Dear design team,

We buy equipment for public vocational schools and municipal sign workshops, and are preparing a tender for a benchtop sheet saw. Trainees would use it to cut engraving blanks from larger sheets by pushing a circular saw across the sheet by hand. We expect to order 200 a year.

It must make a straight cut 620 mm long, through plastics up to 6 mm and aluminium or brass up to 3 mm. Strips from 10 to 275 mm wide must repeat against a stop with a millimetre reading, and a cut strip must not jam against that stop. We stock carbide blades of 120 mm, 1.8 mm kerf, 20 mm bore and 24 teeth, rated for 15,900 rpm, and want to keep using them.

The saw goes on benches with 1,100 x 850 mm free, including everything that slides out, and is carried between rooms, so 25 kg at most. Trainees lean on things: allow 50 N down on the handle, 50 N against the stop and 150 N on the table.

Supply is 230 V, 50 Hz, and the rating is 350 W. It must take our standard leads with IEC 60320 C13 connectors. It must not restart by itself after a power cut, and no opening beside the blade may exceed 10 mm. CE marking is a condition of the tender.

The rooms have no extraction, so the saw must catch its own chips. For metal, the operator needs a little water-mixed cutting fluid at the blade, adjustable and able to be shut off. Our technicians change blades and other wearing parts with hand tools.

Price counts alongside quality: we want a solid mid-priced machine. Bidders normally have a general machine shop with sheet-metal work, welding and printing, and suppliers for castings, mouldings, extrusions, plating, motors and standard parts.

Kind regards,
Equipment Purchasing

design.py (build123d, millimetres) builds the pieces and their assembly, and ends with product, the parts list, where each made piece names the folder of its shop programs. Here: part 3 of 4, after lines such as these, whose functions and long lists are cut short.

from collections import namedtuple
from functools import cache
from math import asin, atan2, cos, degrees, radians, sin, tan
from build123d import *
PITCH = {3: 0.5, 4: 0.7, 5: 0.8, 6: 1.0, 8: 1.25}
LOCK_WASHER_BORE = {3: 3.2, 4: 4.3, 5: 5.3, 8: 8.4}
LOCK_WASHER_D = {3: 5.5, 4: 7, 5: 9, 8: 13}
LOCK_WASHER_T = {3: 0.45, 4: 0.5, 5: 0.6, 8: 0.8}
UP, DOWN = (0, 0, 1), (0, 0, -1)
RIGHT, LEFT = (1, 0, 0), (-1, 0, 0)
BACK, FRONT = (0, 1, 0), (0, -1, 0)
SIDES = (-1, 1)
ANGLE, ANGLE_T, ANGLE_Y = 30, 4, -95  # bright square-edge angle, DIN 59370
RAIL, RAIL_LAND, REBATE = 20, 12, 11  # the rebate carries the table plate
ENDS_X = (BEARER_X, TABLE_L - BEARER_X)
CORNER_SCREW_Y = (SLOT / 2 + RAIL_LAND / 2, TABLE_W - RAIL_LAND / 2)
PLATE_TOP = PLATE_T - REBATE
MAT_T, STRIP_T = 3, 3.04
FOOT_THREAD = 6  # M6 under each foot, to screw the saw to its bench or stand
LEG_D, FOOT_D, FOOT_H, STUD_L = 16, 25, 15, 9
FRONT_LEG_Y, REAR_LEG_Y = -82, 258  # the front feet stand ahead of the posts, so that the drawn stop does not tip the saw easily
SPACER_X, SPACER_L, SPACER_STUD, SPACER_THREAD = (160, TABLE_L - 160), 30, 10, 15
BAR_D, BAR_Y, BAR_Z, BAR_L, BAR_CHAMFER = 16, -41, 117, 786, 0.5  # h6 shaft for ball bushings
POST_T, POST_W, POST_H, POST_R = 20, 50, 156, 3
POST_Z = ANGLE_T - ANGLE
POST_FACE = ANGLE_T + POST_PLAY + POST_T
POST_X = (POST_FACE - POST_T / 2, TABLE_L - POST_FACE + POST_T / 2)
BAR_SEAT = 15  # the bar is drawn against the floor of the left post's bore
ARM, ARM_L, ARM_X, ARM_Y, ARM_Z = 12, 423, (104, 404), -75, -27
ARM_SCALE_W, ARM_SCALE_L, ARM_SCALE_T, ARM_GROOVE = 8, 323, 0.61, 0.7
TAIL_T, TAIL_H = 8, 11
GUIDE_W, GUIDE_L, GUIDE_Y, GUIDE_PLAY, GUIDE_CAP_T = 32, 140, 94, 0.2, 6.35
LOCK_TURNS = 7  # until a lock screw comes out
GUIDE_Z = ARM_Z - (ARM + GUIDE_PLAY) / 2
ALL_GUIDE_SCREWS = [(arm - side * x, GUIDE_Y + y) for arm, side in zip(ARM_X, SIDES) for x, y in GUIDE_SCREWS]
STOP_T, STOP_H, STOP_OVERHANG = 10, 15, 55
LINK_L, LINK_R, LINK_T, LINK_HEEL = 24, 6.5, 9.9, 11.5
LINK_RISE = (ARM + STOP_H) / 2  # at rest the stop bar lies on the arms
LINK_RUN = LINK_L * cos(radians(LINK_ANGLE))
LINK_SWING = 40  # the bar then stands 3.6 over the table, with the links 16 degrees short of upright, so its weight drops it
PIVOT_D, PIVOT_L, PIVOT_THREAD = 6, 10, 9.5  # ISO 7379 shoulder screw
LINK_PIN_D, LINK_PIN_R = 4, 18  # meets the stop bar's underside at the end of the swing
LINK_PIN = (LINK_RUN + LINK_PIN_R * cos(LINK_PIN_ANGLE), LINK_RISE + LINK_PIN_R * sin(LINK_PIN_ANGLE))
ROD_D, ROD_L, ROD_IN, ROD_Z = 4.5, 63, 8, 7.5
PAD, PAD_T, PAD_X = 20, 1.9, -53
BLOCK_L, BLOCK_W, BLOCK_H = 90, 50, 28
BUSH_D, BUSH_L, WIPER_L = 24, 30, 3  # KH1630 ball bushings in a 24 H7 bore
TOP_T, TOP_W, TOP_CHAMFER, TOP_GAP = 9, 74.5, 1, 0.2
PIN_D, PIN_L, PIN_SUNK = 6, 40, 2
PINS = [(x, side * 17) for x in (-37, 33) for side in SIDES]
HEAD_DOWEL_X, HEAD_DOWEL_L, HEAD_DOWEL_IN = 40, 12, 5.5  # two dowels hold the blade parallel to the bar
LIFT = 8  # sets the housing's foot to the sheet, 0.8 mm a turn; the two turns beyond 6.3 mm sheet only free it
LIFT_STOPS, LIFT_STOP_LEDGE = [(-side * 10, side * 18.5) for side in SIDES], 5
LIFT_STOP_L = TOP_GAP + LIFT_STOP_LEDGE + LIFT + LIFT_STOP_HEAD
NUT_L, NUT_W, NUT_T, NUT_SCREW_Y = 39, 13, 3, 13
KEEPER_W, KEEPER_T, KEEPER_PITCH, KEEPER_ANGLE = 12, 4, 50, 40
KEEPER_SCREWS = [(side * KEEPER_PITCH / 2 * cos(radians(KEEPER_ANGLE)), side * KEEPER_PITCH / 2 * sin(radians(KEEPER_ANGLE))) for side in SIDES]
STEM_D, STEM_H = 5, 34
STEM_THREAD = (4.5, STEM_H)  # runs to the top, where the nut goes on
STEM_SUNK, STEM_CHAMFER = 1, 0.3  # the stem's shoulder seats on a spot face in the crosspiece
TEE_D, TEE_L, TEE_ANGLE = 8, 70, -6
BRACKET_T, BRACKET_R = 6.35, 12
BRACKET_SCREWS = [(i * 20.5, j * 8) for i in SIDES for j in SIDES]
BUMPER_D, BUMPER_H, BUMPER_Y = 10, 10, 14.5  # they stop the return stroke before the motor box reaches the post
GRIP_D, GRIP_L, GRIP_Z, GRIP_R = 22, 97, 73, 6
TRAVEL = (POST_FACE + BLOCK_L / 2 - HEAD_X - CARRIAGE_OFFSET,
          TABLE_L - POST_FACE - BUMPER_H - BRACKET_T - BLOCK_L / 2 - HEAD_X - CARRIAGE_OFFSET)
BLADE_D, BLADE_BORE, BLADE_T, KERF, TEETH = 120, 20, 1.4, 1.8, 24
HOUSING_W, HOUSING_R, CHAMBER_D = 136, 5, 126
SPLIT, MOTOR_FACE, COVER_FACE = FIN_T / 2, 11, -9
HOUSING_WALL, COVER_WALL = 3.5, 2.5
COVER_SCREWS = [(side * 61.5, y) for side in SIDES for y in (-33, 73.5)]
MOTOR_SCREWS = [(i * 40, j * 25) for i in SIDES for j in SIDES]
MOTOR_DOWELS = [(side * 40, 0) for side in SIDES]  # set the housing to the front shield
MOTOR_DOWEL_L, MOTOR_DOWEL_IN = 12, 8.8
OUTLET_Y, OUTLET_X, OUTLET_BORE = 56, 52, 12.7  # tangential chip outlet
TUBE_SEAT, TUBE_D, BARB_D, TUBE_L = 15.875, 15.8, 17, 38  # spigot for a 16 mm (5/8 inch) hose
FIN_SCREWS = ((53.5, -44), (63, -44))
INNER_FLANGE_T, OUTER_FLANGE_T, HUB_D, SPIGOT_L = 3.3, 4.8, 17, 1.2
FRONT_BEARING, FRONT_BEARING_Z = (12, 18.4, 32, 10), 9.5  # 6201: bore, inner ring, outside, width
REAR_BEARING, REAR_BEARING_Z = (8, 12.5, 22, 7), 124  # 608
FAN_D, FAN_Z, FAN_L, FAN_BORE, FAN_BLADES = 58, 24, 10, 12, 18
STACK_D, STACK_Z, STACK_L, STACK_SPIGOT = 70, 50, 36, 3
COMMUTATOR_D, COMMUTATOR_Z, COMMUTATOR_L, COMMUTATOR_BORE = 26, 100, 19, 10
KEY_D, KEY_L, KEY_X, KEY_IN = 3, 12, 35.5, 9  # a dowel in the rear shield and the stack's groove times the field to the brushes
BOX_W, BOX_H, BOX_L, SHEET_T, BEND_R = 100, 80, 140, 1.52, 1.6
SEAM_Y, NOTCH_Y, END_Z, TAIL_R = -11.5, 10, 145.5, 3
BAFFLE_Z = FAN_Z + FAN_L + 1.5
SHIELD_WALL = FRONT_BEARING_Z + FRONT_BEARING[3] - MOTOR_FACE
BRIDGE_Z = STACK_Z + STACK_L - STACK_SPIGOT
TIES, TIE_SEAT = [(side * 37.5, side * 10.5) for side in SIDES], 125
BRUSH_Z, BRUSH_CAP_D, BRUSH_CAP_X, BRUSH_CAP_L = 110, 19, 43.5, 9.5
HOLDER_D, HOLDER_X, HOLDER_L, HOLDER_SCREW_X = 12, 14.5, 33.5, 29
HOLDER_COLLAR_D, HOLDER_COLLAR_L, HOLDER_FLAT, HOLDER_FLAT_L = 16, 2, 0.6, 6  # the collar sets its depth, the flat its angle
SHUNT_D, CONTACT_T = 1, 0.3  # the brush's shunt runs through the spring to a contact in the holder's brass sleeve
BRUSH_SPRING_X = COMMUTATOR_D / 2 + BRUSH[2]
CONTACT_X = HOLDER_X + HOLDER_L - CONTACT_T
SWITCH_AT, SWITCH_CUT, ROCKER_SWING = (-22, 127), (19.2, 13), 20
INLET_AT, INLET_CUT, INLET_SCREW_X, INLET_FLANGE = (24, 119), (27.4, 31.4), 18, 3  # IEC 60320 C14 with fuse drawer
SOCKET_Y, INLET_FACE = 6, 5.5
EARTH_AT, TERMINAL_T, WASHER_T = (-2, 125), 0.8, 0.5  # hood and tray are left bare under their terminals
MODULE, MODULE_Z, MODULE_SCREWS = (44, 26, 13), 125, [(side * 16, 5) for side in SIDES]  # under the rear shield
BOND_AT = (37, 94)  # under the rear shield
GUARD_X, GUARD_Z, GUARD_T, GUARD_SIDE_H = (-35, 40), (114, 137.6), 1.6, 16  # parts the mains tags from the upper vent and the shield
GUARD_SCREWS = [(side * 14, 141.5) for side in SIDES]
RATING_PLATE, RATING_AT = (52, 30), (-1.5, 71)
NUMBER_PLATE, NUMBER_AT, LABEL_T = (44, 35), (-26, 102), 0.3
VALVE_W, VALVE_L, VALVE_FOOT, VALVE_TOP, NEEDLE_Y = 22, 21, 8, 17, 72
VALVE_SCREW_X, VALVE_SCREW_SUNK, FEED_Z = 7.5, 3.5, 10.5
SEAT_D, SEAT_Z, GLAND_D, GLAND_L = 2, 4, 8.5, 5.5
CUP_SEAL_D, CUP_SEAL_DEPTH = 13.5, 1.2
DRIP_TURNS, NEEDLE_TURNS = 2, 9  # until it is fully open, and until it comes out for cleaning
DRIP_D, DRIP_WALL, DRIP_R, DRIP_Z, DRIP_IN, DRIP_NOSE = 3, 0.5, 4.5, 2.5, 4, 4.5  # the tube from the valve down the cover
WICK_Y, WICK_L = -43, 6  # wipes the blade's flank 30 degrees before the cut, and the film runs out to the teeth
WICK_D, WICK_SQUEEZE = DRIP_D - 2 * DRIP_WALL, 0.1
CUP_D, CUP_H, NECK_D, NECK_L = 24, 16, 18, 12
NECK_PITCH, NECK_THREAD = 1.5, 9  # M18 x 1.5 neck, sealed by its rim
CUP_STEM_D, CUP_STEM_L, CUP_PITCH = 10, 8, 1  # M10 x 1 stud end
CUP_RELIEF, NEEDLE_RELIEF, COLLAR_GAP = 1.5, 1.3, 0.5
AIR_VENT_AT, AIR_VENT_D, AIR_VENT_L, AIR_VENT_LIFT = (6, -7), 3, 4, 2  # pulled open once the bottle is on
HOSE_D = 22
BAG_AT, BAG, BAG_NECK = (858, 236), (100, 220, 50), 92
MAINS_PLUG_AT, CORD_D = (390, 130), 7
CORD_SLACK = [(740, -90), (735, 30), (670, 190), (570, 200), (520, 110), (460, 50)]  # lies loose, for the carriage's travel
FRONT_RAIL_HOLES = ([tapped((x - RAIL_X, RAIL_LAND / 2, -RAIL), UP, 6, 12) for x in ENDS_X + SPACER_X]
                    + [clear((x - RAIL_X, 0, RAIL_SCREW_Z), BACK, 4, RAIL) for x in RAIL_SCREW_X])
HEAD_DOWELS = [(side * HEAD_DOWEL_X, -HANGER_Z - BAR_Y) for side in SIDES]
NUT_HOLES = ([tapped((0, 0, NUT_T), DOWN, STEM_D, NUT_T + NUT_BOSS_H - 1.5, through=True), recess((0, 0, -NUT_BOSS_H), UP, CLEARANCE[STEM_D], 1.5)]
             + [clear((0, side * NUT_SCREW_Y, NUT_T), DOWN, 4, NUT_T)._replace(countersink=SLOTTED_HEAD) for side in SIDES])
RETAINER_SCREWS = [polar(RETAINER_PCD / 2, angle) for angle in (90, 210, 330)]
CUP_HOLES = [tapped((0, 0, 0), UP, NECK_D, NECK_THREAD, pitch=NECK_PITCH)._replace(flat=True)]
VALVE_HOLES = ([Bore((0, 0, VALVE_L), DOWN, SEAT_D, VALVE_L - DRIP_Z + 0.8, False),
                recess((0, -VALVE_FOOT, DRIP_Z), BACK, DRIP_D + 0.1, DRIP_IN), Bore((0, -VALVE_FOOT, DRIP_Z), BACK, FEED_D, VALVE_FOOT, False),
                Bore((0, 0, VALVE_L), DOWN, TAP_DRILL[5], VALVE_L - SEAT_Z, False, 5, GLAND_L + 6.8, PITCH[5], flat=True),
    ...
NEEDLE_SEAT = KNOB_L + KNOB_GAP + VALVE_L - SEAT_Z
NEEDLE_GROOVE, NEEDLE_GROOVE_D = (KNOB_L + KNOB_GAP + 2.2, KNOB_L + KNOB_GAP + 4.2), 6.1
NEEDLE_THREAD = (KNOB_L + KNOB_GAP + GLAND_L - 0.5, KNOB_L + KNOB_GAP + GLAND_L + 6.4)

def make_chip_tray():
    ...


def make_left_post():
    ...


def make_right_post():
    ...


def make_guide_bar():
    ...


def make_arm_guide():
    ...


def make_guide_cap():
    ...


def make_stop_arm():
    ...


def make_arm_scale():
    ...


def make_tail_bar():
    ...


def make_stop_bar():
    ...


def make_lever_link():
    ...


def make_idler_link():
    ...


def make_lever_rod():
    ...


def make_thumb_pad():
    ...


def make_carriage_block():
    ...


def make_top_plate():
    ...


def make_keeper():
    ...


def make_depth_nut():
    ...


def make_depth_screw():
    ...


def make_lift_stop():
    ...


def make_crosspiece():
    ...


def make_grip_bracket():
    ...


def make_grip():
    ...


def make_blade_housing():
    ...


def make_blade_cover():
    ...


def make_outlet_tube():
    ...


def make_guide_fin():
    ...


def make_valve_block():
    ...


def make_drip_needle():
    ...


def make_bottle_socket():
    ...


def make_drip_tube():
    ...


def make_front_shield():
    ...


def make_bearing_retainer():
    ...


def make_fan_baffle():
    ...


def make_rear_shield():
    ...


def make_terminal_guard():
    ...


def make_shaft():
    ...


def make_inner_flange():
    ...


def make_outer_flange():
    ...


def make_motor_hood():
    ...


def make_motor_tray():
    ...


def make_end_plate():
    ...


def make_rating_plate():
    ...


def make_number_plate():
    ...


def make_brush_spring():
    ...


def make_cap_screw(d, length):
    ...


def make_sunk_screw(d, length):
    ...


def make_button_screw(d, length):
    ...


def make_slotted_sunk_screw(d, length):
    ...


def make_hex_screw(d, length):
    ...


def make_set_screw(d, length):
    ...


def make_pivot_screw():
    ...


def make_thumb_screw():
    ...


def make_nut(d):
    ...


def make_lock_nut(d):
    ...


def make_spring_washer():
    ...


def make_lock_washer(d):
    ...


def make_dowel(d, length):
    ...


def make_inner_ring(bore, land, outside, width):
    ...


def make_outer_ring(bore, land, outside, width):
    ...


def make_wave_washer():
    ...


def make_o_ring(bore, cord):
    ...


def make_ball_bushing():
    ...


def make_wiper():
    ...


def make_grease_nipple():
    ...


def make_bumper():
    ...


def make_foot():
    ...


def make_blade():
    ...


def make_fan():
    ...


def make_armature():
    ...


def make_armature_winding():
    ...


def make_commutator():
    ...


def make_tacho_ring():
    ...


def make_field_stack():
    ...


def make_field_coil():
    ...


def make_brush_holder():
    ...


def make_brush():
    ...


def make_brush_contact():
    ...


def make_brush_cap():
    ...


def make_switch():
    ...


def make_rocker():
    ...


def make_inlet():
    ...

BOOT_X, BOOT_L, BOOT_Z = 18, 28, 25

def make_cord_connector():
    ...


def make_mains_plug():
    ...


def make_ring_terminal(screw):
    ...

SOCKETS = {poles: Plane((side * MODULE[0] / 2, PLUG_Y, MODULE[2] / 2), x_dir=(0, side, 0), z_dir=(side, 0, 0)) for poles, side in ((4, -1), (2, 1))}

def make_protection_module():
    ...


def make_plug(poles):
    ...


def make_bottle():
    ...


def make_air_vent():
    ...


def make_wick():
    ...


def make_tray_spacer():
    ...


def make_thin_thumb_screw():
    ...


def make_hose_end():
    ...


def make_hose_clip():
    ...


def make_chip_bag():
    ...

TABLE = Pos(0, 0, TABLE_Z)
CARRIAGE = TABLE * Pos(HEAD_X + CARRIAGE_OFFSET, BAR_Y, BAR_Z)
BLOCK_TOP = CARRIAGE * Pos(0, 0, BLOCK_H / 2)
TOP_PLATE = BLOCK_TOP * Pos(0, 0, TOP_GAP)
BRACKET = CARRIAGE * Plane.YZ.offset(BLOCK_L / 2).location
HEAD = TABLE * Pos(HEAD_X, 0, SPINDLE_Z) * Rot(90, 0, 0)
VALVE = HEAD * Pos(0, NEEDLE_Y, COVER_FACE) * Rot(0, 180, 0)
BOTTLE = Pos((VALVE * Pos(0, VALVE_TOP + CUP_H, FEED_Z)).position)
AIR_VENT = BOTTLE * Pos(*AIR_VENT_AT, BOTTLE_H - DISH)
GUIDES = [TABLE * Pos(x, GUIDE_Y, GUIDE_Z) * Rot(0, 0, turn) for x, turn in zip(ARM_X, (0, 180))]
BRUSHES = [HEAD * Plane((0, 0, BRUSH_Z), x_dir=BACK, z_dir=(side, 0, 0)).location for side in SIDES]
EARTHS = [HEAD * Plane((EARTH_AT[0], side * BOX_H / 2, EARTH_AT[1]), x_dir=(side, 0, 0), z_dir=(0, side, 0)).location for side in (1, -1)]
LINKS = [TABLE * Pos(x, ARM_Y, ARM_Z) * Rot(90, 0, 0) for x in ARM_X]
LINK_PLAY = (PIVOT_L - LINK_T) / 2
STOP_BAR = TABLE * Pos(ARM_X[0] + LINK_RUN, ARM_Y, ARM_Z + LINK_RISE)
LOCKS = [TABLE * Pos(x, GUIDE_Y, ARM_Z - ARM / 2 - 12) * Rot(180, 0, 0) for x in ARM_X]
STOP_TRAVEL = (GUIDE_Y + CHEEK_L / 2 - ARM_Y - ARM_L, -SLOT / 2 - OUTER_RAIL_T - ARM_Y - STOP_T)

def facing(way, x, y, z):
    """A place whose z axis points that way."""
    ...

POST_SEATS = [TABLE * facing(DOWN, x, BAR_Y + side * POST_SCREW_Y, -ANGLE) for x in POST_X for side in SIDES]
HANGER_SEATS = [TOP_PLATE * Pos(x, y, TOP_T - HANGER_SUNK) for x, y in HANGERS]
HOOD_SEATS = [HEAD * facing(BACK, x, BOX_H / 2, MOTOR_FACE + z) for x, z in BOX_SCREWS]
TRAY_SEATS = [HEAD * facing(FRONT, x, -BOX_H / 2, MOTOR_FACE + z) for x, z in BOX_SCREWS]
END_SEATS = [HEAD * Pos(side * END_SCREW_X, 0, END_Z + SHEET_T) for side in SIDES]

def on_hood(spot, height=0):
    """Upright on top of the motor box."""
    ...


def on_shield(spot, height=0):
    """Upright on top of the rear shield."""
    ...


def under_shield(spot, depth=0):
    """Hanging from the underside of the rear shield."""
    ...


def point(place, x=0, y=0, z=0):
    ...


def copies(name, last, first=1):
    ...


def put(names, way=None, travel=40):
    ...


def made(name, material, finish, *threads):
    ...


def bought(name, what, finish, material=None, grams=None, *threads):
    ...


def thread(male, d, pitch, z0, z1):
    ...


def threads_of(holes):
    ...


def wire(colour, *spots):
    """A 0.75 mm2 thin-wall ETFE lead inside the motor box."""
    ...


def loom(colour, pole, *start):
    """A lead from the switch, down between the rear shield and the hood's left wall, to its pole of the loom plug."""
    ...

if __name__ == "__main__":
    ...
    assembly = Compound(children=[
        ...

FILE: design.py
        *[TABLE * Pos(x, FRONT_LEG_Y, ANGLE_T - ANGLE + LOCK_WASHER_T[5]) * make_cap_screw(5, 16) for x in ENDS_X],  # Front leg screw
        *[TABLE * Pos(x, REAR_LEG_Y, PLATE_TOP + STRIP_T) * make_sunk_screw(5, 40) for x in ENDS_X],  # Leg screw
        *[Pos(x, y, FOOT_H) * make_foot() for y in (FRONT_LEG_Y, REAR_LEG_Y) for x in ENDS_X],  # Foot
        *[TABLE * Pos(x, CORNER_SCREW_Y[0], -RAIL - SPACER_L) * make_tray_spacer() for x in SPACER_X],  # Tray spacer
        TABLE * Pos(0, 0, -RAIL - SPACER_L) * make_chip_tray(),  # Chip tray-1
        *[TABLE * facing(DOWN, x, CORNER_SCREW_Y[0], -RAIL - SPACER_L - SHEET_T) * make_thin_thumb_screw() for x in SPACER_X],  # Chip tray screw
        TABLE * Pos(POST_X[0], BAR_Y, POST_Z) * make_left_post(),  # Left post-1
        TABLE * Pos(POST_X[1], BAR_Y, POST_Z) * make_right_post(),  # Right post-1
        *[TABLE * Pos(x, BAR_Y, -ANGLE) * make_dowel(4, 12) for x in POST_X],  # Post dowel
        *[seat * make_lock_washer(8) for seat in POST_SEATS],  # Post lock washer
        *[seat * Pos(0, 0, LOCK_WASHER_T[8]) * make_cap_screw(8, 20) for seat in POST_SEATS],  # Post screw
        TABLE * facing(RIGHT, POST_FACE - BAR_SEAT, BAR_Y, BAR_Z) * make_guide_bar(),  # Guide bar-1
        TABLE * facing(LEFT, POST_FACE - POST_T, BAR_Y, BAR_Z) * make_sunk_screw(5, 16),  # Bar screw-1
        TABLE * facing(BACK, POST_X[1], BAR_Y + BAR_D / 2 + 16, BAR_Z) * make_set_screw(6, 16),  # Bar set screw-1

        *[place * make_arm_guide() for place in GUIDES],  # Arm guide
        *[place * Pos(0, 0, -GUIDE_CAP_T) * make_guide_cap() for place in GUIDES],  # Guide cap
        *[TABLE * facing(DOWN, x, y, GUIDE_Z - GUIDE_CAP_T) * make_cap_screw(4, 35) for x, y in ALL_GUIDE_SCREWS],  # Guide screw
        *[place * make_thumb_screw() for place in LOCKS],  # Lock screw
        *[TABLE * Pos(x, ARM_Y, ARM_Z) * make_stop_arm() for x in ARM_X],  # Stop arm
        *[TABLE * Pos(x, ARM_Y + ARM_L - ARM_SCALE_L, ARM_Z + ARM / 2 - ARM_GROOVE) * make_arm_scale() for x in ARM_X],  # Arm scale
        TABLE * Pos(ARM_X[0], ARM_Y + ARM_L, ARM_Z) * make_tail_bar(),  # Tail bar-1
        *[TABLE * facing(BACK, x, ARM_Y + ARM_L + TAIL_T, ARM_Z) * make_sunk_screw(4, 16) for x in ARM_X],  # Tail screw
        STOP_BAR * make_stop_bar(),  # Stop bar-1
        LINKS[0] * Pos(0, 0, LINK_PLAY) * make_lever_link(),  # Lever link-1
        LINKS[1] * Pos(0, 0, LINK_PLAY) * make_idler_link(),  # Idler link-1
        LINKS[1] * Pos(*LINK_PIN, LINK_T - 16) * make_dowel(LINK_PIN_D, 16),  # Link pin-1
        *[link * Pos(x, y, 0) * make_pivot_screw() for x, y in ((0, 0), (LINK_RUN, LINK_RISE)) for link in LINKS],  # Pivot screw
        *[STOP_BAR * Pos(x - ARM_X[0], STOP_T / 2, 6.5) * make_set_screw(4, 4) for x in ARM_X],  # Pivot set screw
        LINKS[0] * facing(LEFT, ROD_IN - LINK_R, ROD_Z, PIVOT_L / 2) * make_lever_rod(),  # Lever rod-1
        LINKS[0] * facing(BACK, PAD_X, ROD_Z + ROD_D / 2, PIVOT_L / 2) * make_thumb_pad(),  # Thumb pad-1

        CARRIAGE * make_carriage_block(),  # Carriage block-1
        *[CARRIAGE * facing((side, 0, 0), side * (BLOCK_L / 2 - WIPER_L - BUSH_L), 0, 0) * make_ball_bushing() for side in SIDES],  # Ball bushing
        *[CARRIAGE * facing((side, 0, 0), side * (BLOCK_L / 2 - WIPER_L), 0, 0) * make_wiper() for side in SIDES],  # Wiper
        CARRIAGE * facing(FRONT, 0, -BLOCK_W / 2, 0) * make_grease_nipple(),  # Grease nipple-1
        BLOCK_TOP * make_depth_screw(),  # Depth screw-1
        BLOCK_TOP * Rot(0, 0, TEE_ANGLE) * Pos(-TEE_L / 2, 0, STEM_H - STEM_SUNK + TEE_D / 2) * Rot(0, 90, 0) * make_crosspiece(),  # Crosspiece-1
        BLOCK_TOP * Rot(0, 0, KEEPER_ANGLE) * make_keeper(),  # Keeper-1
        *[BLOCK_TOP * Pos(x, y, KEEPER_T) * make_sunk_screw(3, 10) for x, y in KEEPER_SCREWS],  # Keeper screw
        TOP_PLATE * make_top_plate(),  # Top plate-1
        *[TOP_PLATE * Pos(x, y, -LIFT_STOP_L) * make_lift_stop() for x, y in LIFT_STOPS],  # Lift stop
        *[TOP_PLATE * facing(DOWN, x, y, -LIFT_STOP_L) * make_cap_screw(4, 20) for x, y in LIFT_STOPS],  # Lift stop screw
        *[TOP_PLATE * Pos(x, y, TOP_T - PIN_SUNK - PIN_L) * make_dowel(PIN_D, PIN_L) for x, y in PINS],  # Guide pin
        TOP_PLATE * Pos(0, 0, TOP_T) * make_depth_nut(),  # Depth nut-1
        *[TOP_PLATE * Pos(0, side * NUT_SCREW_Y, TOP_T + NUT_T) * make_slotted_sunk_screw(4, 10) for side in SIDES],  # Nut screw
        *[seat * make_lock_washer(5) for seat in HANGER_SEATS],  # Hanger lock washer
        *[seat * Pos(0, 0, LOCK_WASHER_T[5]) * make_cap_screw(5, 12) for seat in HANGER_SEATS],  # Hanger screw
        *[TOP_PLATE * Pos(x, y, HEAD_DOWEL_IN - HEAD_DOWEL_L) * make_dowel(4, HEAD_DOWEL_L) for x, y in HEAD_DOWELS],  # Head dowel
        BRACKET * make_grip_bracket(),  # Grip bracket-1
        *[BRACKET * Pos(x, y, BRACKET_T) * make_cap_screw(4, 12) for x, y in BRACKET_SCREWS],  # Bracket screw
        *[BRACKET * facing(DOWN, side * BUMPER_Y, 0, BRACKET_T) * make_bumper() for side in SIDES],  # Bumper
        BRACKET * facing(DOWN, 0, GRIP_Z, 0) * make_grip(),  # Grip-1
        BRACKET * Pos(0, GRIP_Z, BRACKET_T) * make_sunk_screw(6, 25),  # Grip screw-1

        HEAD * Pos(0, 0, SPLIT) * make_blade_housing(),  # Blade housing-1
        *[HEAD * facing(DOWN, x, y, MOTOR_FACE - HOUSING_WALL) * make_cap_screw(4, 12) for x, y in MOTOR_SCREWS],  # Motor screw
        HEAD * Pos(0, 0, SPLIT) * make_blade_cover(),  # Blade cover-1
        *[HEAD * facing(DOWN, x, y, COVER_FACE) * make_sunk_screw(4, 16) for x, y in COVER_SCREWS],  # Cover screw
        HEAD * facing(RIGHT, OUTLET_X, OUTLET_Y, SPLIT) * make_outlet_tube(),  # Outlet tube-1
        HEAD * facing(RIGHT, OUTLET_X, OUTLET_Y, SPLIT) * make_hose_end(),  # Hose end-1
        HEAD * Plane((HOUSING_W / 2 + 4, OUTLET_Y, SPLIT), x_dir=BACK, z_dir=RIGHT).location * make_hose_clip(),  # Hose clip-1
        HEAD * make_guide_fin(),  # Guide fin-1
        *[HEAD * facing(DOWN, x, y, -SPLIT) * make_cap_screw(3, 6) for x, y in FIN_SCREWS],  # Fin screw

        VALVE * make_valve_block(),  # Valve block-1
        *[HEAD * Pos(side * VALVE_SCREW_X, NEEDLE_Y, SPLIT - VALVE_SCREW_SUNK) * make_cap_screw(3, 12) for side in SIDES],  # Valve screw
        VALVE * facing(DOWN, 0, 0, SEAT_Z + NEEDLE_SEAT) * make_drip_needle(),  # Drip needle-1
        VALVE * Pos(0, 0, SEAT_Z + NEEDLE_SEAT - sum(NEEDLE_GROOVE) / 2) * make_o_ring(6, 1.5),  # Needle seal-1
        VALVE * facing(BACK, 0, VALVE_TOP - CUP_SEAL_DEPTH / 2, FEED_Z) * make_o_ring(CUP_STEM_D, 1.5),  # Socket seal-1
        VALVE * facing(FRONT, 0, VALVE_TOP + CUP_H, FEED_Z) * make_bottle_socket(),  # Bottle socket-1
        BOTTLE * make_bottle(),  # Bottle-1
        AIR_VENT * make_air_vent(),  # Air vent-1
        HEAD * Pos(0, WICK_Y, COVER_FACE - DRIP_Z) * make_drip_tube(),  # Drip tube-1
        HEAD * Pos(0, WICK_Y, WICK_SQUEEZE - BLADE_T / 2) * make_wick(),  # Wick-1

        HEAD * make_shaft(),  # Shaft-1
        HEAD * make_blade(),  # Blade-1
        HEAD * Pos(0, 0, BLADE_T / 2) * make_inner_flange(),  # Inner flange-1
        HEAD * facing(DOWN, 0, 0, -BLADE_T / 2) * make_outer_flange(),  # Outer flange-1
        HEAD * facing(DOWN, 0, 0, -BLADE_T / 2 - OUTER_FLANGE_T) * make_sunk_screw(6, 16),  # Arbor screw-1
        HEAD * Pos(0, 0, FRONT_BEARING_Z) * make_inner_ring(*FRONT_BEARING),  # Front bearing inner-1
        HEAD * Pos(0, 0, FRONT_BEARING_Z) * make_outer_ring(*FRONT_BEARING),  # Front bearing outer-1
        HEAD * Pos(0, 0, REAR_BEARING_Z) * make_inner_ring(*REAR_BEARING),  # Rear bearing inner-1
        HEAD * Pos(0, 0, REAR_BEARING_Z) * make_outer_ring(*REAR_BEARING),  # Rear bearing outer-1
        HEAD * Pos(0, 0, REAR_BEARING_Z + REAR_BEARING[3]) * make_wave_washer(),  # Wave washer-1
        HEAD * Pos(0, 0, FAN_Z) * make_fan(),  # Fan-1
        HEAD * Pos(0, 0, STACK_Z) * make_armature(),  # Armature-1
        HEAD * Pos(0, 0, STACK_Z) * make_armature_winding(),  # Armature winding-1
        HEAD * Pos(0, 0, COMMUTATOR_Z) * make_commutator(),  # Commutator-1
        HEAD * Pos(0, 0, COMMUTATOR_Z + COMMUTATOR_L) * make_tacho_ring(),  # Tacho ring-1
        HEAD * Pos(0, 0, MOTOR_FACE) * make_front_shield(),  # Front shield-1
        *[HEAD * Pos(x, y, MOTOR_FACE + MOTOR_DOWEL_IN - MOTOR_DOWEL_L) * make_dowel(4, MOTOR_DOWEL_L) for x, y in MOTOR_DOWELS],  # Motor dowel
        HEAD * Pos(0, 0, MOTOR_FACE + SHIELD_WALL) * make_bearing_retainer(),  # Bearing retainer-1
        *[HEAD * Pos(x, y, MOTOR_FACE + SHIELD_WALL + SHEET_T) * make_button_screw(3, 8) for x, y in RETAINER_SCREWS],  # Retainer screw
        HEAD * Pos(0, 0, BAFFLE_Z) * make_fan_baffle(),  # Fan baffle-1
        HEAD * Pos(0, 0, STACK_Z) * make_field_stack(),  # Field stack-1
        *[HEAD * Pos(0, 0, STACK_Z + STACK_L / 2) * Rot(0, 0, turn) * make_field_coil() for turn in (0, 180)],  # Field coil
        HEAD * Pos(0, 0, BRIDGE_Z) * make_rear_shield(),  # Rear shield-1
        HEAD * Pos(KEY_X, 0, BRIDGE_Z + KEY_IN - KEY_L) * make_dowel(KEY_D, KEY_L),  # Field dowel-1
        *[HEAD * Pos(x, y, TIE_SEAT) * make_cap_screw(4, 80) for x, y in TIES],  # Tie screw
        *[place * Pos(0, 0, HOLDER_X) * make_brush_holder() for place in BRUSHES],  # Brush holder
        *[HEAD * facing(FRONT, side * HOLDER_SCREW_X, HOLDER_FLAT - HOLDER_D / 2 - 8, BRUSH_Z) * make_set_screw(4, 8) for side in SIDES],  # Holder screw
        *[place * make_brush() for place in BRUSHES],  # Brush
        *[place * Pos(0, 0, BRUSH_SPRING_X) * make_brush_spring() for place in BRUSHES],  # Brush spring
        *[place * Pos(0, 0, CONTACT_X) * make_brush_contact() for place in BRUSHES],  # Brush contact
        *[place * Pos(0, 0, BRUSH_CAP_X) * Rot(0, 0, 35) * make_brush_cap() for place in BRUSHES],  # Brush cap
        HEAD * Pos(0, 0, MOTOR_FACE) * make_motor_hood(),  # Motor hood-1
        HEAD * Pos(0, 0, MOTOR_FACE) * make_motor_tray(),  # Motor tray-1
        *[seat * make_lock_washer(3) for seat in HOOD_SEATS + TRAY_SEATS],  # Box lock washer
        *[seat * Pos(0, 0, LOCK_WASHER_T[3]) * make_hex_screw(3, 8) for seat in HOOD_SEATS],  # Hood screw
        *[seat * Pos(0, 0, LOCK_WASHER_T[3]) * make_cap_screw(3, 8) for seat in TRAY_SEATS],  # Tray screw
        HEAD * Pos(0, 0, END_Z) * make_end_plate(),  # End plate-1
        *[seat * make_lock_washer(4) for seat in END_SEATS],  # End lock washer
        *[seat * Pos(0, 0, LOCK_WASHER_T[4]) * make_cap_screw(4, 8) for seat in END_SEATS],  # End screw
        HEAD * Pos(-BOX_W / 2, *RATING_AT) * Rot(0, -90, 0) * make_rating_plate(),  # Rating plate-1
        on_hood(NUMBER_AT) * make_number_plate(),  # Number plate-1

        on_hood(SWITCH_AT) * make_switch(),  # Switch-1
        on_hood(SWITCH_AT) * Rot(0, ROCKER_SWING / 2, 0) * make_rocker(),  # Rocker-1
        on_hood(INLET_AT) * make_inlet(),  # Inlet-1
        *[on_hood(INLET_AT, INLET_FLANGE) * Pos(side * INLET_SCREW_X, 0, 0) * make_sunk_screw(3, 10) for side in SIDES],  # Inlet screw
        *[on_hood(INLET_AT, -SHEET_T) * Pos(side * INLET_SCREW_X, 0, 0) * Rot(180, 0, 90) * make_lock_nut(3) for side in SIDES],  # Inlet nut
        *[place * make_button_screw(4, 8) for place in EARTHS],  # Earth stud
        *[place * Pos(0, 0, -SHEET_T - TERMINAL_T) * make_ring_terminal(4) for place in EARTHS],  # Earth terminal
        *[place * Pos(0, 0, -SHEET_T - TERMINAL_T - WASHER_T) * make_spring_washer() for place in EARTHS],  # Earth washer
        *[place * facing(DOWN, 0, 0, -SHEET_T - TERMINAL_T - WASHER_T) * make_nut(4) for place in EARTHS],  # Earth nut
        under_shield(BOND_AT) * make_ring_terminal(3),  # Bond terminal-1
        under_shield(BOND_AT, TERMINAL_T) * make_cap_screw(3, 8),  # Bond screw-1
        on_shield((0, 0)) * make_terminal_guard(),  # Terminal guard-1
        *[on_shield(spot, GUARD_T) * make_cap_screw(3, 8) for spot in GUARD_SCREWS],  # Guard screw
        under_shield((0, MODULE_Z)) * make_protection_module(),  # Protection module-1
        *[under_shield((x, MODULE_Z + z), MODULE[2]) * make_cap_screw(3, 20) for x, z in MODULE_SCREWS],  # Module screw
        under_shield((0, MODULE_Z)) * SOCKETS[4].location * make_plug(4),  # Loom plug-1
        under_shield((0, MODULE_Z)) * SOCKETS[2].location * make_plug(2),  # Motor plug-1
        on_hood(INLET_AT) * make_cord_connector(),  # Cord connector-1
        Pos(*MAINS_PLUG_AT, 18) * Rot(-90, 0, 0) * make_mains_plug(),  # Mains plug-1
        Pos(*BAG_AT, 0) * make_chip_bag(),  # Chip bag-1
    ])

    ALU, STEEL, TURNING_STEEL, SHEET = "aluminium 6061-T6", "mild steel S235", "free-cutting steel 11SMnPb30", "steel DC01"
    TEMPERED = "alloy steel 42CrMo4"
    BLACK, GREY, BLUE = "#17181b paint", "#34363a paint", "#1f459c paint"
    MOTOR = "universal motor parts set 230 V 350 W 15000 rpm, with 130 C thermal cut-out in the field"
    BEARING_6201 = "ball bearing 6201 2RZ, 12 x 32 x 10, non-contact seals, to 26000 rpm"
    BEARING_608 = "ball bearing 608 2RZ, 8 x 22 x 7, non-contact seals, to 38000 rpm"
    CARBON = "carbon brush 6 x 8 x 15 with copper shunt and brass end contact"
    SWITCH = "rocker switch 2-pole 250 V 6 A, snap-in 19.2 x 13, solder tags"
    DROPPER = "LDPE dropper bottle 100 ml, neck M18 x 1.5, with push-pull air vent"
    TURNS = 360 * LIFT / PITCH[STEM_D]
    product = {
        "name": "Gravograph VA1 sheet saw",
        "yearly": 200,
        "pieces": {
            **made("Bearer", STEEL, "zinc steel"),
            **made("Left angle", STEEL, "zinc steel"),
            **made("Right angle", STEEL, "zinc steel"),
            **made("Front rail", STEEL, "nickel", *threads_of(FRONT_RAIL_HOLES)),
            **made("Rear rail", STEEL, "nickel"),
            **made("Outer rail", STEEL, "nickel"),
            **made("Bolt plate", SHEET, "zinc steel"),
            **made("Table plate", ALU, "aluminium"),
            **made("Mat", "rubber NBR", "#38383a rubber"),
            **made("Left strip", ALU, "aluminium"),
            **made("Right strip", ALU, "aluminium"),
            **made("Limit strip", ALU, "#f0d23c paint"),
            **made("Scale", ALU, BLUE),
            **made("Fence", "acrylic", "clear"),
            **made("Leg", TURNING_STEEL, "zinc steel"),
            **made("Chip tray", "aluminium 5052-H32", "aluminium"),
            **made("Left post", ALU, "aluminium"),
            **made("Right post", ALU, "aluminium"),
            **made("Guide bar", "hardened shaft steel", "steel"),
            **made("Arm guide", "acetal (POM)", "black plastic"),
            **made("Guide cap", STEEL, "zinc steel"),
            **made("Stop arm", STEEL, "nickel"),
            **made("Arm scale", ALU, BLUE),
            **made("Tail bar", STEEL, "nickel"),
            **made("Stop bar", STEEL, "nickel"),
            **made("Lever link", STEEL, "nickel"),
            **made("Idler link", STEEL, "nickel"),
            **made("Lever rod", TEMPERED, "nickel"),
            **made("Thumb pad", STEEL, "nickel"),
            **made("Carriage block", ALU, "aluminium"),
            **made("Top plate", ALU, "aluminium"),
            **made("Lift stop", TURNING_STEEL, "zinc steel"),
            **made("Depth screw", TEMPERED, "nickel", thread(True, STEM_D, PITCH[STEM_D], *STEM_THREAD)),
            **made("Crosspiece", "stainless steel 303", "stainless steel"),
            **made("Keeper", "brass C360", "brass"),
            **made("Depth nut", TEMPERED, "nickel", *threads_of(NUT_HOLES)),
            **made("Grip bracket", ALU, "aluminium"),
            **made("Grip", "acetal (POM)", "black plastic"),
            **made("Blade housing", ALU, GREY),
            **made("Blade cover", ALU, GREY),
            **made("Outlet tube", ALU, "aluminium"),
            **made("Guide fin", "phosphor bronze", "bronze"),
            **made("Valve block", ALU, "aluminium", *threads_of(VALVE_HOLES)),
            **made("Drip needle", "brass C360", BLACK, thread(True, 5, PITCH[5], NEEDLE_THREAD[0] + NEEDLE_RELIEF, NEEDLE_THREAD[1])),
            **made("Bottle socket", ALU, BLACK, thread(True, CUP_STEM_D, CUP_PITCH, CUP_H + CUP_RELIEF, CUP_H + CUP_STEM_L), *threads_of(CUP_HOLES)),
            **made("Drip tube", "copper", "copper"),
            **made("Shaft", TEMPERED, "steel"),
            **made("Inner flange", "steel C45", "blackened steel"),
            **made("Outer flange", "steel C45", "blackened steel"),
            **made("Front shield", ALU, "aluminium"),
            **made("Bearing retainer", SHEET, "zinc steel"),
            **made("Fan baffle", "phenolic laminate", "#7a4a26 plastic"),
            **made("Rear shield", ALU, "aluminium"),
            **made("Terminal guard", "ABS V0", "black plastic"),
            **made("Brush spring", "stainless steel 304", "stainless steel"),
            **made("Motor hood", SHEET, BLACK),
            **made("Motor tray", SHEET, BLACK),
            **made("End plate", SHEET, BLACK),
            **made("Rating plate", "aluminium 5052-H32", "aluminium"),
            **made("Number plate", "aluminium 5052-H32", "white paint"),
            **{name: {"bought": standard, "finish": "zinc steel"} for name, standard in {
                "Rail screw": "ISO4762 M4x25", "Corner screw": "ISO4762 M6x20", "Plate screw": "ISO10642 M5x16",
                "Strip screw": "ISO10642 M3x10", "Leg screw": "ISO10642 M5x40", "Front leg screw": "ISO4762 M5x16",
                "Post screw": "ISO4762 M8x20", "Bar screw": "ISO10642 M5x16", "Bar set screw": "ISO4026 M6x16",
                "Guide screw": "ISO4762 M4x35", "Tail screw": "ISO10642 M4x16",
                "Pivot set screw": "ISO4026 M4x4", "Holder screw": "ISO4026 M4x8", "Keeper screw": "ISO10642 M3x10",
                "Hanger screw": "ISO4762 M5x12", "Bracket screw": "ISO4762 M4x12",
                "Lift stop screw": "ISO4762 M4x20", "Grip screw": "ISO10642 M6x25", "Arbor screw": "ISO10642 M6x16", "Cover screw": "ISO10642 M4x16",
                "Tie screw": "ISO4762 M4x80", "Retainer screw": "ISO7380 M3x8", "Hood screw": "ISO4017 M3x8", "Tray screw": "ISO4762 M3x8",
                "Inlet screw": "ISO10642 M3x10", "Inlet nut": "ISO10511 M3",
                "Earth stud": "ISO7380 M4x8", "Earth washer": "DIN137 M4", "Earth nut": "ISO4032 M4",
                "Bond screw": "ISO4762 M3x8", "Module screw": "ISO4762 M3x20", "Guard screw": "ISO4762 M3x8"}.items()},
            **{name: {"bought": standard} for name, standard in {
                "Post dowel": "ISO2338 4x12", "Link pin": "ISO2338 4x16", "Guide pin": "ISO2338 6x40", "Head dowel": "ISO2338 4x12", "Field dowel": "ISO2338 3x12",
                "Bumper": f"FOOT {BUMPER_D}x{BUMPER_H}", "Needle seal": "ORING 6x1.5", "Socket seal": "ORING 10x1.5"}.items()},
            **bought("Front bearing inner", BEARING_6201, "steel", "steel", 10),
            **bought("Front bearing outer", BEARING_6201, "steel", "steel", 27),
            **bought("Rear bearing inner", BEARING_608, "steel", "steel", 3),
            **bought("Rear bearing outer", BEARING_608, "steel", "steel", 9),
            **bought("Motor screw", "ISO4762 M4x12 A2", "stainless steel"),
            **bought("Motor dowel", "ISO2338 4x12 A2", "stainless steel"),
            **bought("Fin screw", "ISO4762 M3x6 A2", "stainless steel"),
            **bought("Valve screw", "ISO4762 M3x12 A2", "stainless steel"),
            **bought("Side screw", "ISO4017 M6x12", "blackened steel"),
            **bought("Fence screw", "slotted pan head screw ISO 1580 M4 x 12", "zinc steel", "steel", 1.8, thread(True, 4, PITCH[4], 0, -12)),
            **bought("Nut screw", "slotted countersunk screw ISO 2009 M4 x 10", "zinc steel", "steel", 1.1, thread(True, 4, PITCH[4], -2.2, -10)),
            **bought("End screw", "ISO4762 M4x8", "blackened steel"),
            **{name: {"bought": f"ribbed lock washer Schnorr S{d}, {LOCK_WASHER_BORE[d]} x {LOCK_WASHER_D[d]} x {LOCK_WASHER_T[d]}", "finish": finish, "material": "spring steel"}
               for name, d, finish in (("Post lock washer", 8, "zinc steel"), ("Leg lock washer", 5, "zinc steel"), ("Hanger lock washer", 5, "zinc steel"),
                                       ("Box lock washer", 3, "zinc steel"), ("End lock washer", 4, "blackened steel"))},
            **bought("Foot", "rubber machine foot 25 x 15 with M6 stud and M6 tapped base", "black rubber", "rubber", 20,
                     thread(True, 6, PITCH[6], 0, STUD_L), thread(False, 6, PITCH[6], -FOOT_H, FOOT_THREAD - FOOT_H)),
            **bought("Lock screw", "knurled thumb screw DIN 464 M6 x 12", "zinc steel", "steel", 28, thread(True, 6, PITCH[6], 0, -12)),
            **bought("Pivot screw", "shoulder screw ISO 7379 6 x 10, M5", "steel", "steel", 6, thread(True, 5, PITCH[5], 0, -PIVOT_THREAD)),
            **bought("Ball bushing", "linear ball bushing KH1630, 16 x 24 x 30", "steel", "steel", 28),
            **bought("Wiper", "shaft wiper seal G 16 x 24 x 3 NBR", "black rubber", "rubber NBR", 1.5),
            **bought("Grease nipple", "grease nipple DIN 3405 M6", "zinc steel", "steel", 2, thread(True, 6, PITCH[6], 0, -6)),
            **bought("Bottle", DROPPER, "#e4e4de plastic", "LDPE", 14, thread(True, NECK_D, NECK_PITCH, 0, NECK_PITCH - NECK_THREAD)),
            **bought("Air vent", DROPPER, "#e4e4de plastic", "HDPE", 0.1),
            **bought("Wick", "round felt cord 2 mm", "white felt", "felt", 0.01),
            **bought("Blade", "carbide-tipped saw blade 120 x 1.8 x 20, 24 teeth, rated 15900 rpm (100 m/s)", "steel", "hardened steel", 115),
            **bought("Wave washer", "wave spring washer for 608 bearing, 16 x 21.6, free height 2.8, 49 N at 1.6", "blackened steel", "spring steel", 0.4),
            **bought("Fan", "radial impeller 58 x 10, bore 12", "black plastic", "PA6-GF30", 10),
            **bought("Armature", MOTOR, "steel", "steel", 230),
            **bought("Armature winding", MOTOR, "copper", "copper", 120),
            **bought("Commutator", MOTOR, "copper", "copper", 45),
            **bought("Tacho ring", "tacho magnet ring 20 x 10 x 3, 8 poles, plastic-bonded ferrite", "#303030 plastic", "PA6", 2.5),
            **bought("Field stack", MOTOR, "steel", "steel", 490),
            **bought("Field coil", MOTOR, "copper", "copper", 65),
            **bought("Brush holder", "insulated cartridge brush holder 6 x 8 with collar and flat, M12 x 1", "black plastic", "bakelite", 8, thread(True, HOLDER_D, 1, BRUSH_CAP_X - HOLDER_X, HOLDER_L)),
            **bought("Brush", CARBON, "#303030 plastic", "carbon", 1.5),
            **bought("Brush contact", CARBON, "brass", "brass", 0.1),
            **bought("Brush cap", "insulated brush cap M12 x 1", "black plastic", "bakelite", 2, thread(False, HOLDER_D, 1, 0, HOLDER_X + HOLDER_L - BRUSH_CAP_X)),
            **bought("Switch", SWITCH, "black plastic", "PA6 V0", 4),
            **bought("Rocker", SWITCH, "#d8342c plastic", "PC V0", 1),
            **bought("Inlet", "appliance inlet IEC 60320 C14 250 V 10 A with fuse T 3.15 A, solder tags", "black plastic", "PA6 V0", 15),
            **bought("Earth terminal", "ring terminal M4", "tin", "copper", 0.35),
            **bought("Bond terminal", "ring terminal M3", "tin", "copper", 0.25),
            **bought("Protection module", "potted power-tool control module 230 V 6 A: tacho speed control set to 15000 rpm, soft start, "
                     "no-volt release with restart lockout, 2 A overload trip, X2 capacitor", "black plastic", "PA6 V0", 24),
            **bought("Loom plug", "keyed latching plug 4-pole 250 V 9 A, pitch 4.2", "white plastic", "PA6 V0", 2),
            **bought("Motor plug", "keyed latching plug 2-pole 250 V 9 A, pitch 4.2", "white plastic", "PA6 V0", 1),
            **bought("Cord connector", "angled connector IEC 60320 C13 250 V 10 A, moulded on the cord", "#2a2b2e plastic", "PVC", 35),
            **bought("Mains plug", "mains plug CEE 7/7 250 V 16 A with cord H05VV-F 3G1.0", "black plastic", "PVC", 160),
            **bought("Chip bag", "filter cloth chip bag 1 l", "#7f948a fabric", "fabric", 40),
            **bought("Hose end", "flexible PVC hose 16 x 22, 1 m", "#d5d8cc plastic", "PVC", 4),  # the rest of the hose is among the cables
            **bought("Hose clip", "worm-drive hose clip 16-27 x 9, stainless", "stainless steel", "stainless steel 304", 10),
            **bought("Tray spacer", "hexagon spacer M6 x 30, 10 across flats, with M6 x 10 stud", "zinc steel", "steel", 19,
                     thread(True, 6, PITCH[6], SPACER_L, SPACER_L + SPACER_STUD), thread(False, 6, PITCH[6], 0, SPACER_THREAD)),
            **bought("Chip tray screw", "thin knurled thumb screw DIN 653 M6 x 12", "zinc steel", "steel", 20, thread(True, 6, PITCH[6], 0, -12)),
        },
        "bodies": {
            "frame": [],
            "carriage": ["Carriage block-1", *copies("Ball bushing", 2), *copies("Wiper", 2), "Grease nipple-1", "Keeper-1", *copies("Keeper screw", 2),
                         "Grip bracket-1", *copies("Bracket screw", 4), *copies("Bumper", 2), "Grip-1", "Grip screw-1"],
            "depth screw": ["Depth screw-1", "Crosspiece-1"],
            "head": ["Top plate-1", *copies("Guide pin", 4), "Depth nut-1", *copies("Nut screw", 2), *copies("Hanger screw", 2), *copies("Hanger lock washer", 2),
                     *copies("Head dowel", 2), *copies("Lift stop", 2), *copies("Lift stop screw", 2),
                     "Blade housing-1", *copies("Motor screw", 4), "Blade cover-1", *copies("Cover screw", 4), "Outlet tube-1", "Hose end-1", "Hose clip-1",
                     "Guide fin-1", *copies("Fin screw", 2), "Valve block-1", *copies("Valve screw", 2), "Drip tube-1",
                     "Socket seal-1", "Bottle socket-1", "Bottle-1", "Wick-1", "Front bearing outer-1", "Rear bearing outer-1", "Wave washer-1",
                     "Front shield-1", *copies("Motor dowel", 2), "Bearing retainer-1", *copies("Retainer screw", 3), "Fan baffle-1",
                     "Field stack-1", *copies("Field coil", 2), "Rear shield-1", "Field dowel-1", *copies("Tie screw", 2),
                     *copies("Brush holder", 2), *copies("Holder screw", 2), *copies("Brush", 2), *copies("Brush spring", 2),
                     *copies("Brush contact", 2), *copies("Brush cap", 2),
                     "Motor hood-1", "Motor tray-1", *copies("Hood screw", 4), *copies("Tray screw", 4), *copies("Box lock washer", 8),
                     "End plate-1", *copies("End screw", 2), *copies("End lock washer", 2), "Rating plate-1", "Number plate-1",
                     "Switch-1", "Inlet-1", *copies("Inlet screw", 2), *copies("Inlet nut", 2),
                     *copies("Earth stud", 2), *copies("Earth terminal", 2), *copies("Earth washer", 2), *copies("Earth nut", 2),
                     "Bond terminal-1", "Bond screw-1", "Terminal guard-1", *copies("Guard screw", 2),
                     "Protection module-1", *copies("Module screw", 2), "Loom plug-1", "Motor plug-1", "Cord connector-1"],
            "spindle": ["Shaft-1", "Blade-1", "Inner flange-1", "Outer flange-1", "Arbor screw-1", "Front bearing inner-1", "Rear bearing inner-1",
                        "Fan-1", "Armature-1", "Armature winding-1", "Commutator-1", "Tacho ring-1"],
            "air vent": ["Air vent-1"],
            "needle": ["Drip needle-1", "Needle seal-1"],
            "rocker": ["Rocker-1"],
            "left lock": ["Lock screw-1"],
            "right lock": ["Lock screw-2"],
            "stop frame": [*copies("Stop arm", 2), *copies("Arm scale", 2), "Tail bar-1", *copies("Tail screw", 2), *copies("Pivot screw", 2)],
            "stop lever": ["Lever link-1", "Lever rod-1", "Thumb pad-1"],
            "idler": ["Idler link-1", "Link pin-1"],
            "stop bar": ["Stop bar-1", *copies("Pivot screw", 4, 3), *copies("Pivot set screw", 2)],
        },
        # The screws without a lock washer in carriage, head and arm guides are set with medium thread-locker, which has no entry here
        "joins": [
            *[[strip, "Table plate-1", "glue"] for strip in ("Mat-1", "Limit strip-1")],
            ["Post dowel-1", "Left post-1", "press"], ["Post dowel-2", "Right post-1", "press"],
            *[[f"Arm scale-{k}", f"Stop arm-{k}", "glue"] for k in (1, 2)],
            ["Lever rod-1", "Lever link-1", "solder"], ["Thumb pad-1", "Lever rod-1", "solder"],  # silver solder, before plating
            ["Link pin-1", "Idler link-1", "press"],
            *[[ring, "Carriage block-1", "press"] for ring in copies("Ball bushing", 2) + copies("Wiper", 2)],  # sold oversize for H7, drawn at 24
            *[[pin, "Top plate-1", "press"] for pin in copies("Guide pin", 4) + copies("Head dowel", 2)],
            *[[pin, "Front shield-1", "press"] for pin in copies("Motor dowel", 2)], ["Field dowel-1", "Rear shield-1", "press"],
            *[[bumper, "Grip bracket-1", "glue"] for bumper in copies("Bumper", 2)],
            ["Depth screw-1", "Crosspiece-1", "press"],
            ["Hose end-1", "Outlet tube-1", "press"], ["Hose clip-1", "Hose end-1", "press"],  # the clip's screw draws both tight
            ["Outlet tube-1", "Blade housing-1", "glue"], ["Drip tube-1", "Valve block-1", "glue"], ["Wick-1", "Drip tube-1", "press"],
            *[[hub, "Shaft-1", "press"] for hub in ("Fan-1", "Armature-1", "Commutator-1", "Tacho ring-1", "Front bearing inner-1", "Rear bearing inner-1")],
            ["Rating plate-1", "Motor hood-1", "glue"], ["Number plate-1", "Motor hood-1", "glue"],
            ["Switch-1", "Motor hood-1", "snap"], *[[plug, "Protection module-1", "snap"] for plug in ("Loom plug-1", "Motor plug-1")],
            ["Cord connector-1", "Inlet-1", "press"],  # only plugged in, and held by its contact springs
        ],
        "joints": [
            {"name": "carriage", "type": "slide", "on": "frame", "moves": "carriage", "at": point(CARRIAGE), "axis": RIGHT, "range": TRAVEL, "holds_by": "hand"},
            {"name": "depth screw", "type": "hinge", "on": "carriage", "moves": "depth screw", "at": point(BLOCK_TOP), "axis": DOWN, "range": [0, TURNS]},
            {"name": "head lift", "type": "slide", "on": "carriage", "moves": "head", "at": point(BLOCK_TOP), "axis": UP, "range": [0, LIFT]},
            {"name": "spindle", "type": "hinge", "on": "head", "moves": "spindle", "at": point(HEAD), "axis": BACK},
            {"name": "drip", "type": "screw", "on": "head", "moves": "needle", "at": point(VALVE), "axis": BACK, "pitch": PITCH[5], "range": [0, 360 * NEEDLE_TURNS],
             "comes_out": True},  # its O-ring keeps the setting
            {"name": "air vent", "type": "slide", "on": "head", "moves": "air vent", "at": point(AIR_VENT), "axis": UP, "range": [0, AIR_VENT_LIFT],
             "holds_by": ["Bottle-1", "Air vent-1"]},
            {"name": "switch", "type": "hinge", "on": "head", "moves": "rocker", "at": point(on_hood(SWITCH_AT)), "axis": FRONT, "range": [0, ROCKER_SWING],
             "holds_by": ["Switch-1", "Rocker-1"]},
            *[{"name": lock, "type": "screw", "on": "frame", "moves": lock, "at": point(place), "axis": DOWN, "pitch": PITCH[6], "range": [0, 360 * LOCK_TURNS],
               "comes_out": True} for lock, place in zip(("left lock", "right lock"), LOCKS)],
            {"name": "stop", "type": "slide", "on": "frame", "moves": "stop frame", "at": point(TABLE, ARM_X[0], GUIDE_Y, ARM_Z), "axis": BACK, "range": STOP_TRAVEL,
             "after": {"left lock": 180, "right lock": 180}, "holds_by": ["Lock screw-1", "Stop arm-1"]},
            {"name": "stop lift", "type": "hinge", "on": "stop frame", "moves": "stop lever", "at": point(LINKS[0]), "axis": FRONT, "range": [0, LINK_SWING], "holds_by": "hand"},
            {"name": "stop bar pivot", "type": "hinge", "on": "stop lever", "moves": "stop bar", "at": point(STOP_BAR), "axis": FRONT},
            {"name": "idler", "type": "hinge", "on": "stop frame", "moves": "idler", "at": point(LINKS[1]), "axis": FRONT},
        ],
        "loops": [{"between": ["stop bar", "idler"], "at": point(LINKS[1], LINK_RUN, LINK_RISE), "axis": FRONT}],
        "couples": [{"follows": "head lift", "drive": "depth screw", "ratio": PITCH[STEM_D] / 360, "between": ["Depth nut-1", "Depth screw-1"]}],
        "stops": [
            {"joint": "carriage", "at": TRAVEL[0], "between": ["Carriage block-1", "Left post-1"]},
            {"joint": "carriage", "at": TRAVEL[1], "between": ["Bumper-1", "Right post-1"]},
            {"joint": "head lift", "at": 0, "between": ["Depth nut-1", "Keeper-1"]},
            {"joint": "head lift", "at": LIFT, "between": ["Lift stop-1", "Carriage block-1"]},
            {"joint": "stop", "at": STOP_TRAVEL[0], "between": ["Tail bar-1", "Arm guide-1"]},
            {"joint": "stop", "at": STOP_TRAVEL[1], "between": ["Stop bar-1", "Outer rail-1"]},
            {"joint": "stop lift", "at": 0, "between": ["Stop bar-1", "Stop arm-1"]},
            {"joint": "stop lift", "at": LINK_SWING, "between": ["Link pin-1", "Stop bar-1"]},
        ],
        # The module holds 15000 rpm (94 m/s at the teeth) from idle up to 200 W at the shaft; the other axes are worked by hand
        "drives": [{"joint": "spindle", "by": ["Field stack-1", "Armature-1"], "rated": 0.13, "peak": 0.5, "speed": 15000 * 6, "brake": False}],
        "tools": [{"on": "Blade-1", "at": point(HEAD), "payload_kg": 0}],
        # One rail: 230 V 50 Hz from the mains plug, 1.6 A running and 6 A at most, fused T 3.15 A in the inlet.
        # Cord > inlet > 2-pole switch (the stop) > loom plug > module's relay and triac > motor plug > upper field coil with its
        # thermal cut-out > right brush > armature > left brush > lower field coil > motor plug.
        # Each brush is fed by its holder's sleeve, end contact and shunt. The shunt's slack, for 9 mm of wear, is not drawn
        # No-volt release: the loom's other two leads feed the module from ahead of the switch, and its relay closes only once it
        # has seen the mains there with the switch off. After a power cut or a trip the switch must go off and on again.
        # The tacho ring turns before the module's own pickup. The relay drops at 15600 rpm, 1 s without pulses (a jam), or 2 A for 10 s.
        # Earth runs to the hood's stud, the rear shield and the tray's stud; the end plate sits bare on the shield. There is no brake.
        # The loom is soldered to switch and inlet while the hood lies on the bench; it and the earth leads are connected from below,
        # before the tray goes on. The heat-shrink sleeves on the tags are not drawn
        "cables": [
            {"d": HOSE_D, "finish": "#d5d8cc plastic", "through": [
                ["head", point(HEAD, OUTLET_X + TUBE_L, OUTLET_Y, SPLIT), RIGHT],
                ["head", point(HEAD, 170, 112, 0), [1, 0, 0.85]],
                ["frame", point(TABLE, 705, -35, 212)], ["frame", point(TABLE, 790, -130, 218)], ["frame", point(TABLE, 850, -150, 170)],
                ["frame", point(TABLE, 855, 0, 126)], ["frame", point(TABLE, 856, 160, 64)], ["frame", [*BAG_AT, BAG_NECK - 15], DOWN]]},
            {"d": CORD_D, "finish": "black rubber", "through": [
                ["head", point(on_hood(INLET_AT), BOOT_X + BOOT_L, SOCKET_Y, BOOT_Z), RIGHT], ["head", point(HEAD, 174, -8, 128)],
                ["frame", [650, -141, 58]], ["frame", [715, -142, 14]], *[["frame", [x, y, CORD_D - 1]] for x, y in CORD_SLACK],
                ["frame", [*MAINS_PLUG_AT, 18], BACK]]},
            wire("brown", (17, 22, 123), (0, 22, 123.5), (-17, 24, 123.5)),
            wire("blue", (31, 22, 130), (5, 21, 130.5), (-17, 24, 130.5)),
            loom("brown", 0, (-17, 24, 122), (-18, 22, 110)),
            loom("blue", 1, (-17, 24, 129), (-21, 22, 122), (-22, 22, 110)),
            loom("red", 2, (-27, 24, 122), (-27, 22, 110)),
            loom("white", 3, (-27, 24, 129), (-30.5, 22, 122), (-31, 22, 110)),
            wire("brown", (32, -20.5, 119), (40, -21, 117), (45, -20, 108), (45.5, -17, 96), (45.7, -6, 88), (45.7, 12, 88), (41, 23, 88), (28, 28, 90), (12, 26.5, 92)),
            wire("black", (8, 25, 97), (12, 21, 101), (17, 12, 106), (18, 6, 110)),
            wire("black", (-18, -6, 110), (-17, -12, 106), (-12, -21, 101), (-8, -25, 97)),
            wire("blue", (32, -24.5, 119), (39, -26, 117), (41, -28, 108), (33, -29, 98), (22, -28, 93), (12, -26.5, 92)),
            wire("green", (24, 22, 107), (8, 23, 106), (-1, 32, 108), (-2, 37.3, 116)),
            wire("green", (-2, 37.3, 116), (4, 35, 104), (22, 33, 98), (39, 27, 97), (45.7, 14, 97), (45.7, -4, 99), (45, -15, 101), (41, -19, 103), (37, -16.8, 103)),
            wire("green", (37, -16.8, 103), (37, -22, 100), (40, -27, 86), (40, -30, 70), (33, -33, 66), (26, -35, 76), (12, -36, 94), (0, -36.5, 106), (-2, -37.3, 116)),
            *[{"d": SHUNT_D, "finish": "copper", "through": [["head", point(place, z=z)] for z in (BRUSH_SPRING_X, CONTACT_X)]} for place in BRUSHES],
        ],
        "order": [
            put("Front rail-1"), put("Outer rail-1", FRONT), put(copies("Rail screw", 8), BACK),
            put(copies("Bearer", 2), DOWN), put("Rear rail-1", UP),
            put(["Left angle-1", "Right angle-1"], DOWN), put(copies("Corner screw", 4), DOWN, 25),
            *[step for k, way in ((1, LEFT), (2, RIGHT)) for step in (
                put(f"Bolt plate-{2 * k - 1}", way), put(copies("Side screw", 4 * k - 2, 4 * k - 3), way),
                put(f"Bolt plate-{2 * k}", way), put(copies("Side screw", 4 * k, 4 * k - 1), way))],
            put("Table plate-1", UP), put(copies("Plate screw", 4), UP),
            put(["Left strip-1", "Right strip-1"], UP), put(copies("Strip screw", 2), UP),
            put(["Scale-1", "Limit strip-1"], UP), put("Mat-1", UP), put("Fence-1", UP), put(copies("Fence screw", 3), UP),
            put(copies("Arm guide", 2), DOWN, 25),
            {"group": "stop", "steps": [
                put("Tail bar-1"), put(copies("Stop arm", 2), FRONT), put(copies("Tail screw", 2), BACK), put(copies("Arm scale", 2), UP),
                put("Stop bar-1", UP),
                {"group": "lever", "steps": [put("Lever link-1"), put("Lever rod-1", LEFT), put("Thumb pad-1", UP)]}, put("@lever", FRONT),
                {"group": "idler", "steps": [put("Idler link-1"), put("Link pin-1", FRONT)]}, put("@idler", FRONT),
                put(copies("Pivot screw", 4), FRONT), put(copies("Pivot set screw", 2), UP)]},
            put("@stop", DOWN, 30), put(copies("Guide cap", 2), DOWN, 20), put(copies("Guide screw", 8), DOWN), put(copies("Lock screw", 2), DOWN, 20),
            put(copies("Leg", 4), DOWN, 14), put(copies("Leg screw", 2), UP, 50),
            put(copies("Leg lock washer", 2), UP), put(copies("Front leg screw", 2), UP), put(copies("Foot", 4), DOWN, 14),
            put(copies("Tray spacer", 2), DOWN, 20), put("Chip tray-1", DOWN), put(copies("Chip tray screw", 2), DOWN, 20),
            {"group": "head", "steps": [
                put("Front shield-1"), put(copies("Motor dowel", 2), BACK), put("Bearing retainer-1", FRONT), put(copies("Retainer screw", 3), FRONT, 50),
                put(["Front bearing inner-1", "Front bearing outer-1"], BACK),
                # The shaft goes to the motor maker, who presses on stack and commutator, winds and impregnates the armature on it, skims
                # the commutator true to the ground journals, balances the whole rotor on them to G2.5 and flash-tests it.
                {"group": "armature", "steps": [
                    put("Shaft-1"), put("Fan-1", FRONT, 120), put(["Armature-1", "Armature winding-1"], FRONT, 110), put("Commutator-1", FRONT),
                    put("Tacho ring-1", FRONT)]},
                {"group": "rotor", "steps": [put("@armature"), put(["Rear bearing inner-1", "Rear bearing outer-1"], FRONT)]},
                put("@rotor", FRONT, 70), put("Fan baffle-1", FRONT, 110), put(["Field stack-1", *copies("Field coil", 2)], FRONT, 110),
                {"group": "rear shield", "steps": [
                    put("Rear shield-1"), put("Field dowel-1", BACK), put("Wave washer-1", BACK, 60),
                    put("Brush holder-1", LEFT), put("Brush holder-2", RIGHT), put(copies("Holder screw", 2), DOWN),
                    put("Terminal guard-1", UP), put(copies("Guard screw", 2), UP)]},
                put("@rear shield", FRONT, 60), put(copies("Tie screw", 2), FRONT, 110),
                put("Protection module-1", DOWN), put(copies("Module screw", 2), DOWN), put("Motor plug-1", RIGHT),
                put("End plate-1", FRONT), put(copies("End lock washer", 2), FRONT), put(copies("End screw", 2), FRONT),

                {"group": "hood", "steps": [
                    put("Motor hood-1"), put("Earth stud-1", UP), *[put(f"Earth {name}-1", DOWN, 60) for name in ("terminal", "washer", "nut")],
                    put("Inlet-1", UP), put(copies("Inlet screw", 2), UP), put(copies("Inlet nut", 2), DOWN, 60), put(["Switch-1", "Rocker-1"], UP)]},
                {"group": "tray", "steps": [
                    put("Motor tray-1"), put("Earth stud-2", DOWN), *[put(f"Earth {name}-2", UP) for name in ("terminal", "washer", "nut")]]},
                put("@hood", UP, 60), put(copies("Box lock washer", 4), UP), put(copies("Hood screw", 4), UP),
                put("Loom plug-1", LEFT), put("Bond terminal-1", DOWN), put("Bond screw-1", DOWN),
                put("@tray", DOWN), put(copies("Box lock washer", 8, 5), DOWN), put(copies("Tray screw", 4), DOWN),
                *[put(f"{name}-{k}", way, 50) for k, way in ((1, LEFT), (2, RIGHT)) for name in ("Brush", "Brush spring", "Brush contact", "Brush cap")],
                put("Rating plate-1", LEFT), put("Number plate-1", UP),
                put("Blade housing-1", BACK), put(copies("Motor screw", 4), BACK),
                *[put(name, BACK) for name in ("Inner flange-1", "Blade-1", "Outer flange-1", "Arbor screw-1")],
                put("Guide fin-1", BACK), put(copies("Fin screw", 2), BACK),
                put("Outlet tube-1", BACK),
                {"group": "cover", "steps": [
                    put("Valve block-1"), put("Drip tube-1", DOWN), put("Blade cover-1", FRONT), put(copies("Valve screw", 2), FRONT), put("Wick-1", FRONT),
                    {"group": "needle", "steps": [put("Drip needle-1"), put("Needle seal-1", FRONT)]}, put("@needle", BACK)]},
                put("@cover", BACK), put(copies("Cover screw", 4), BACK),
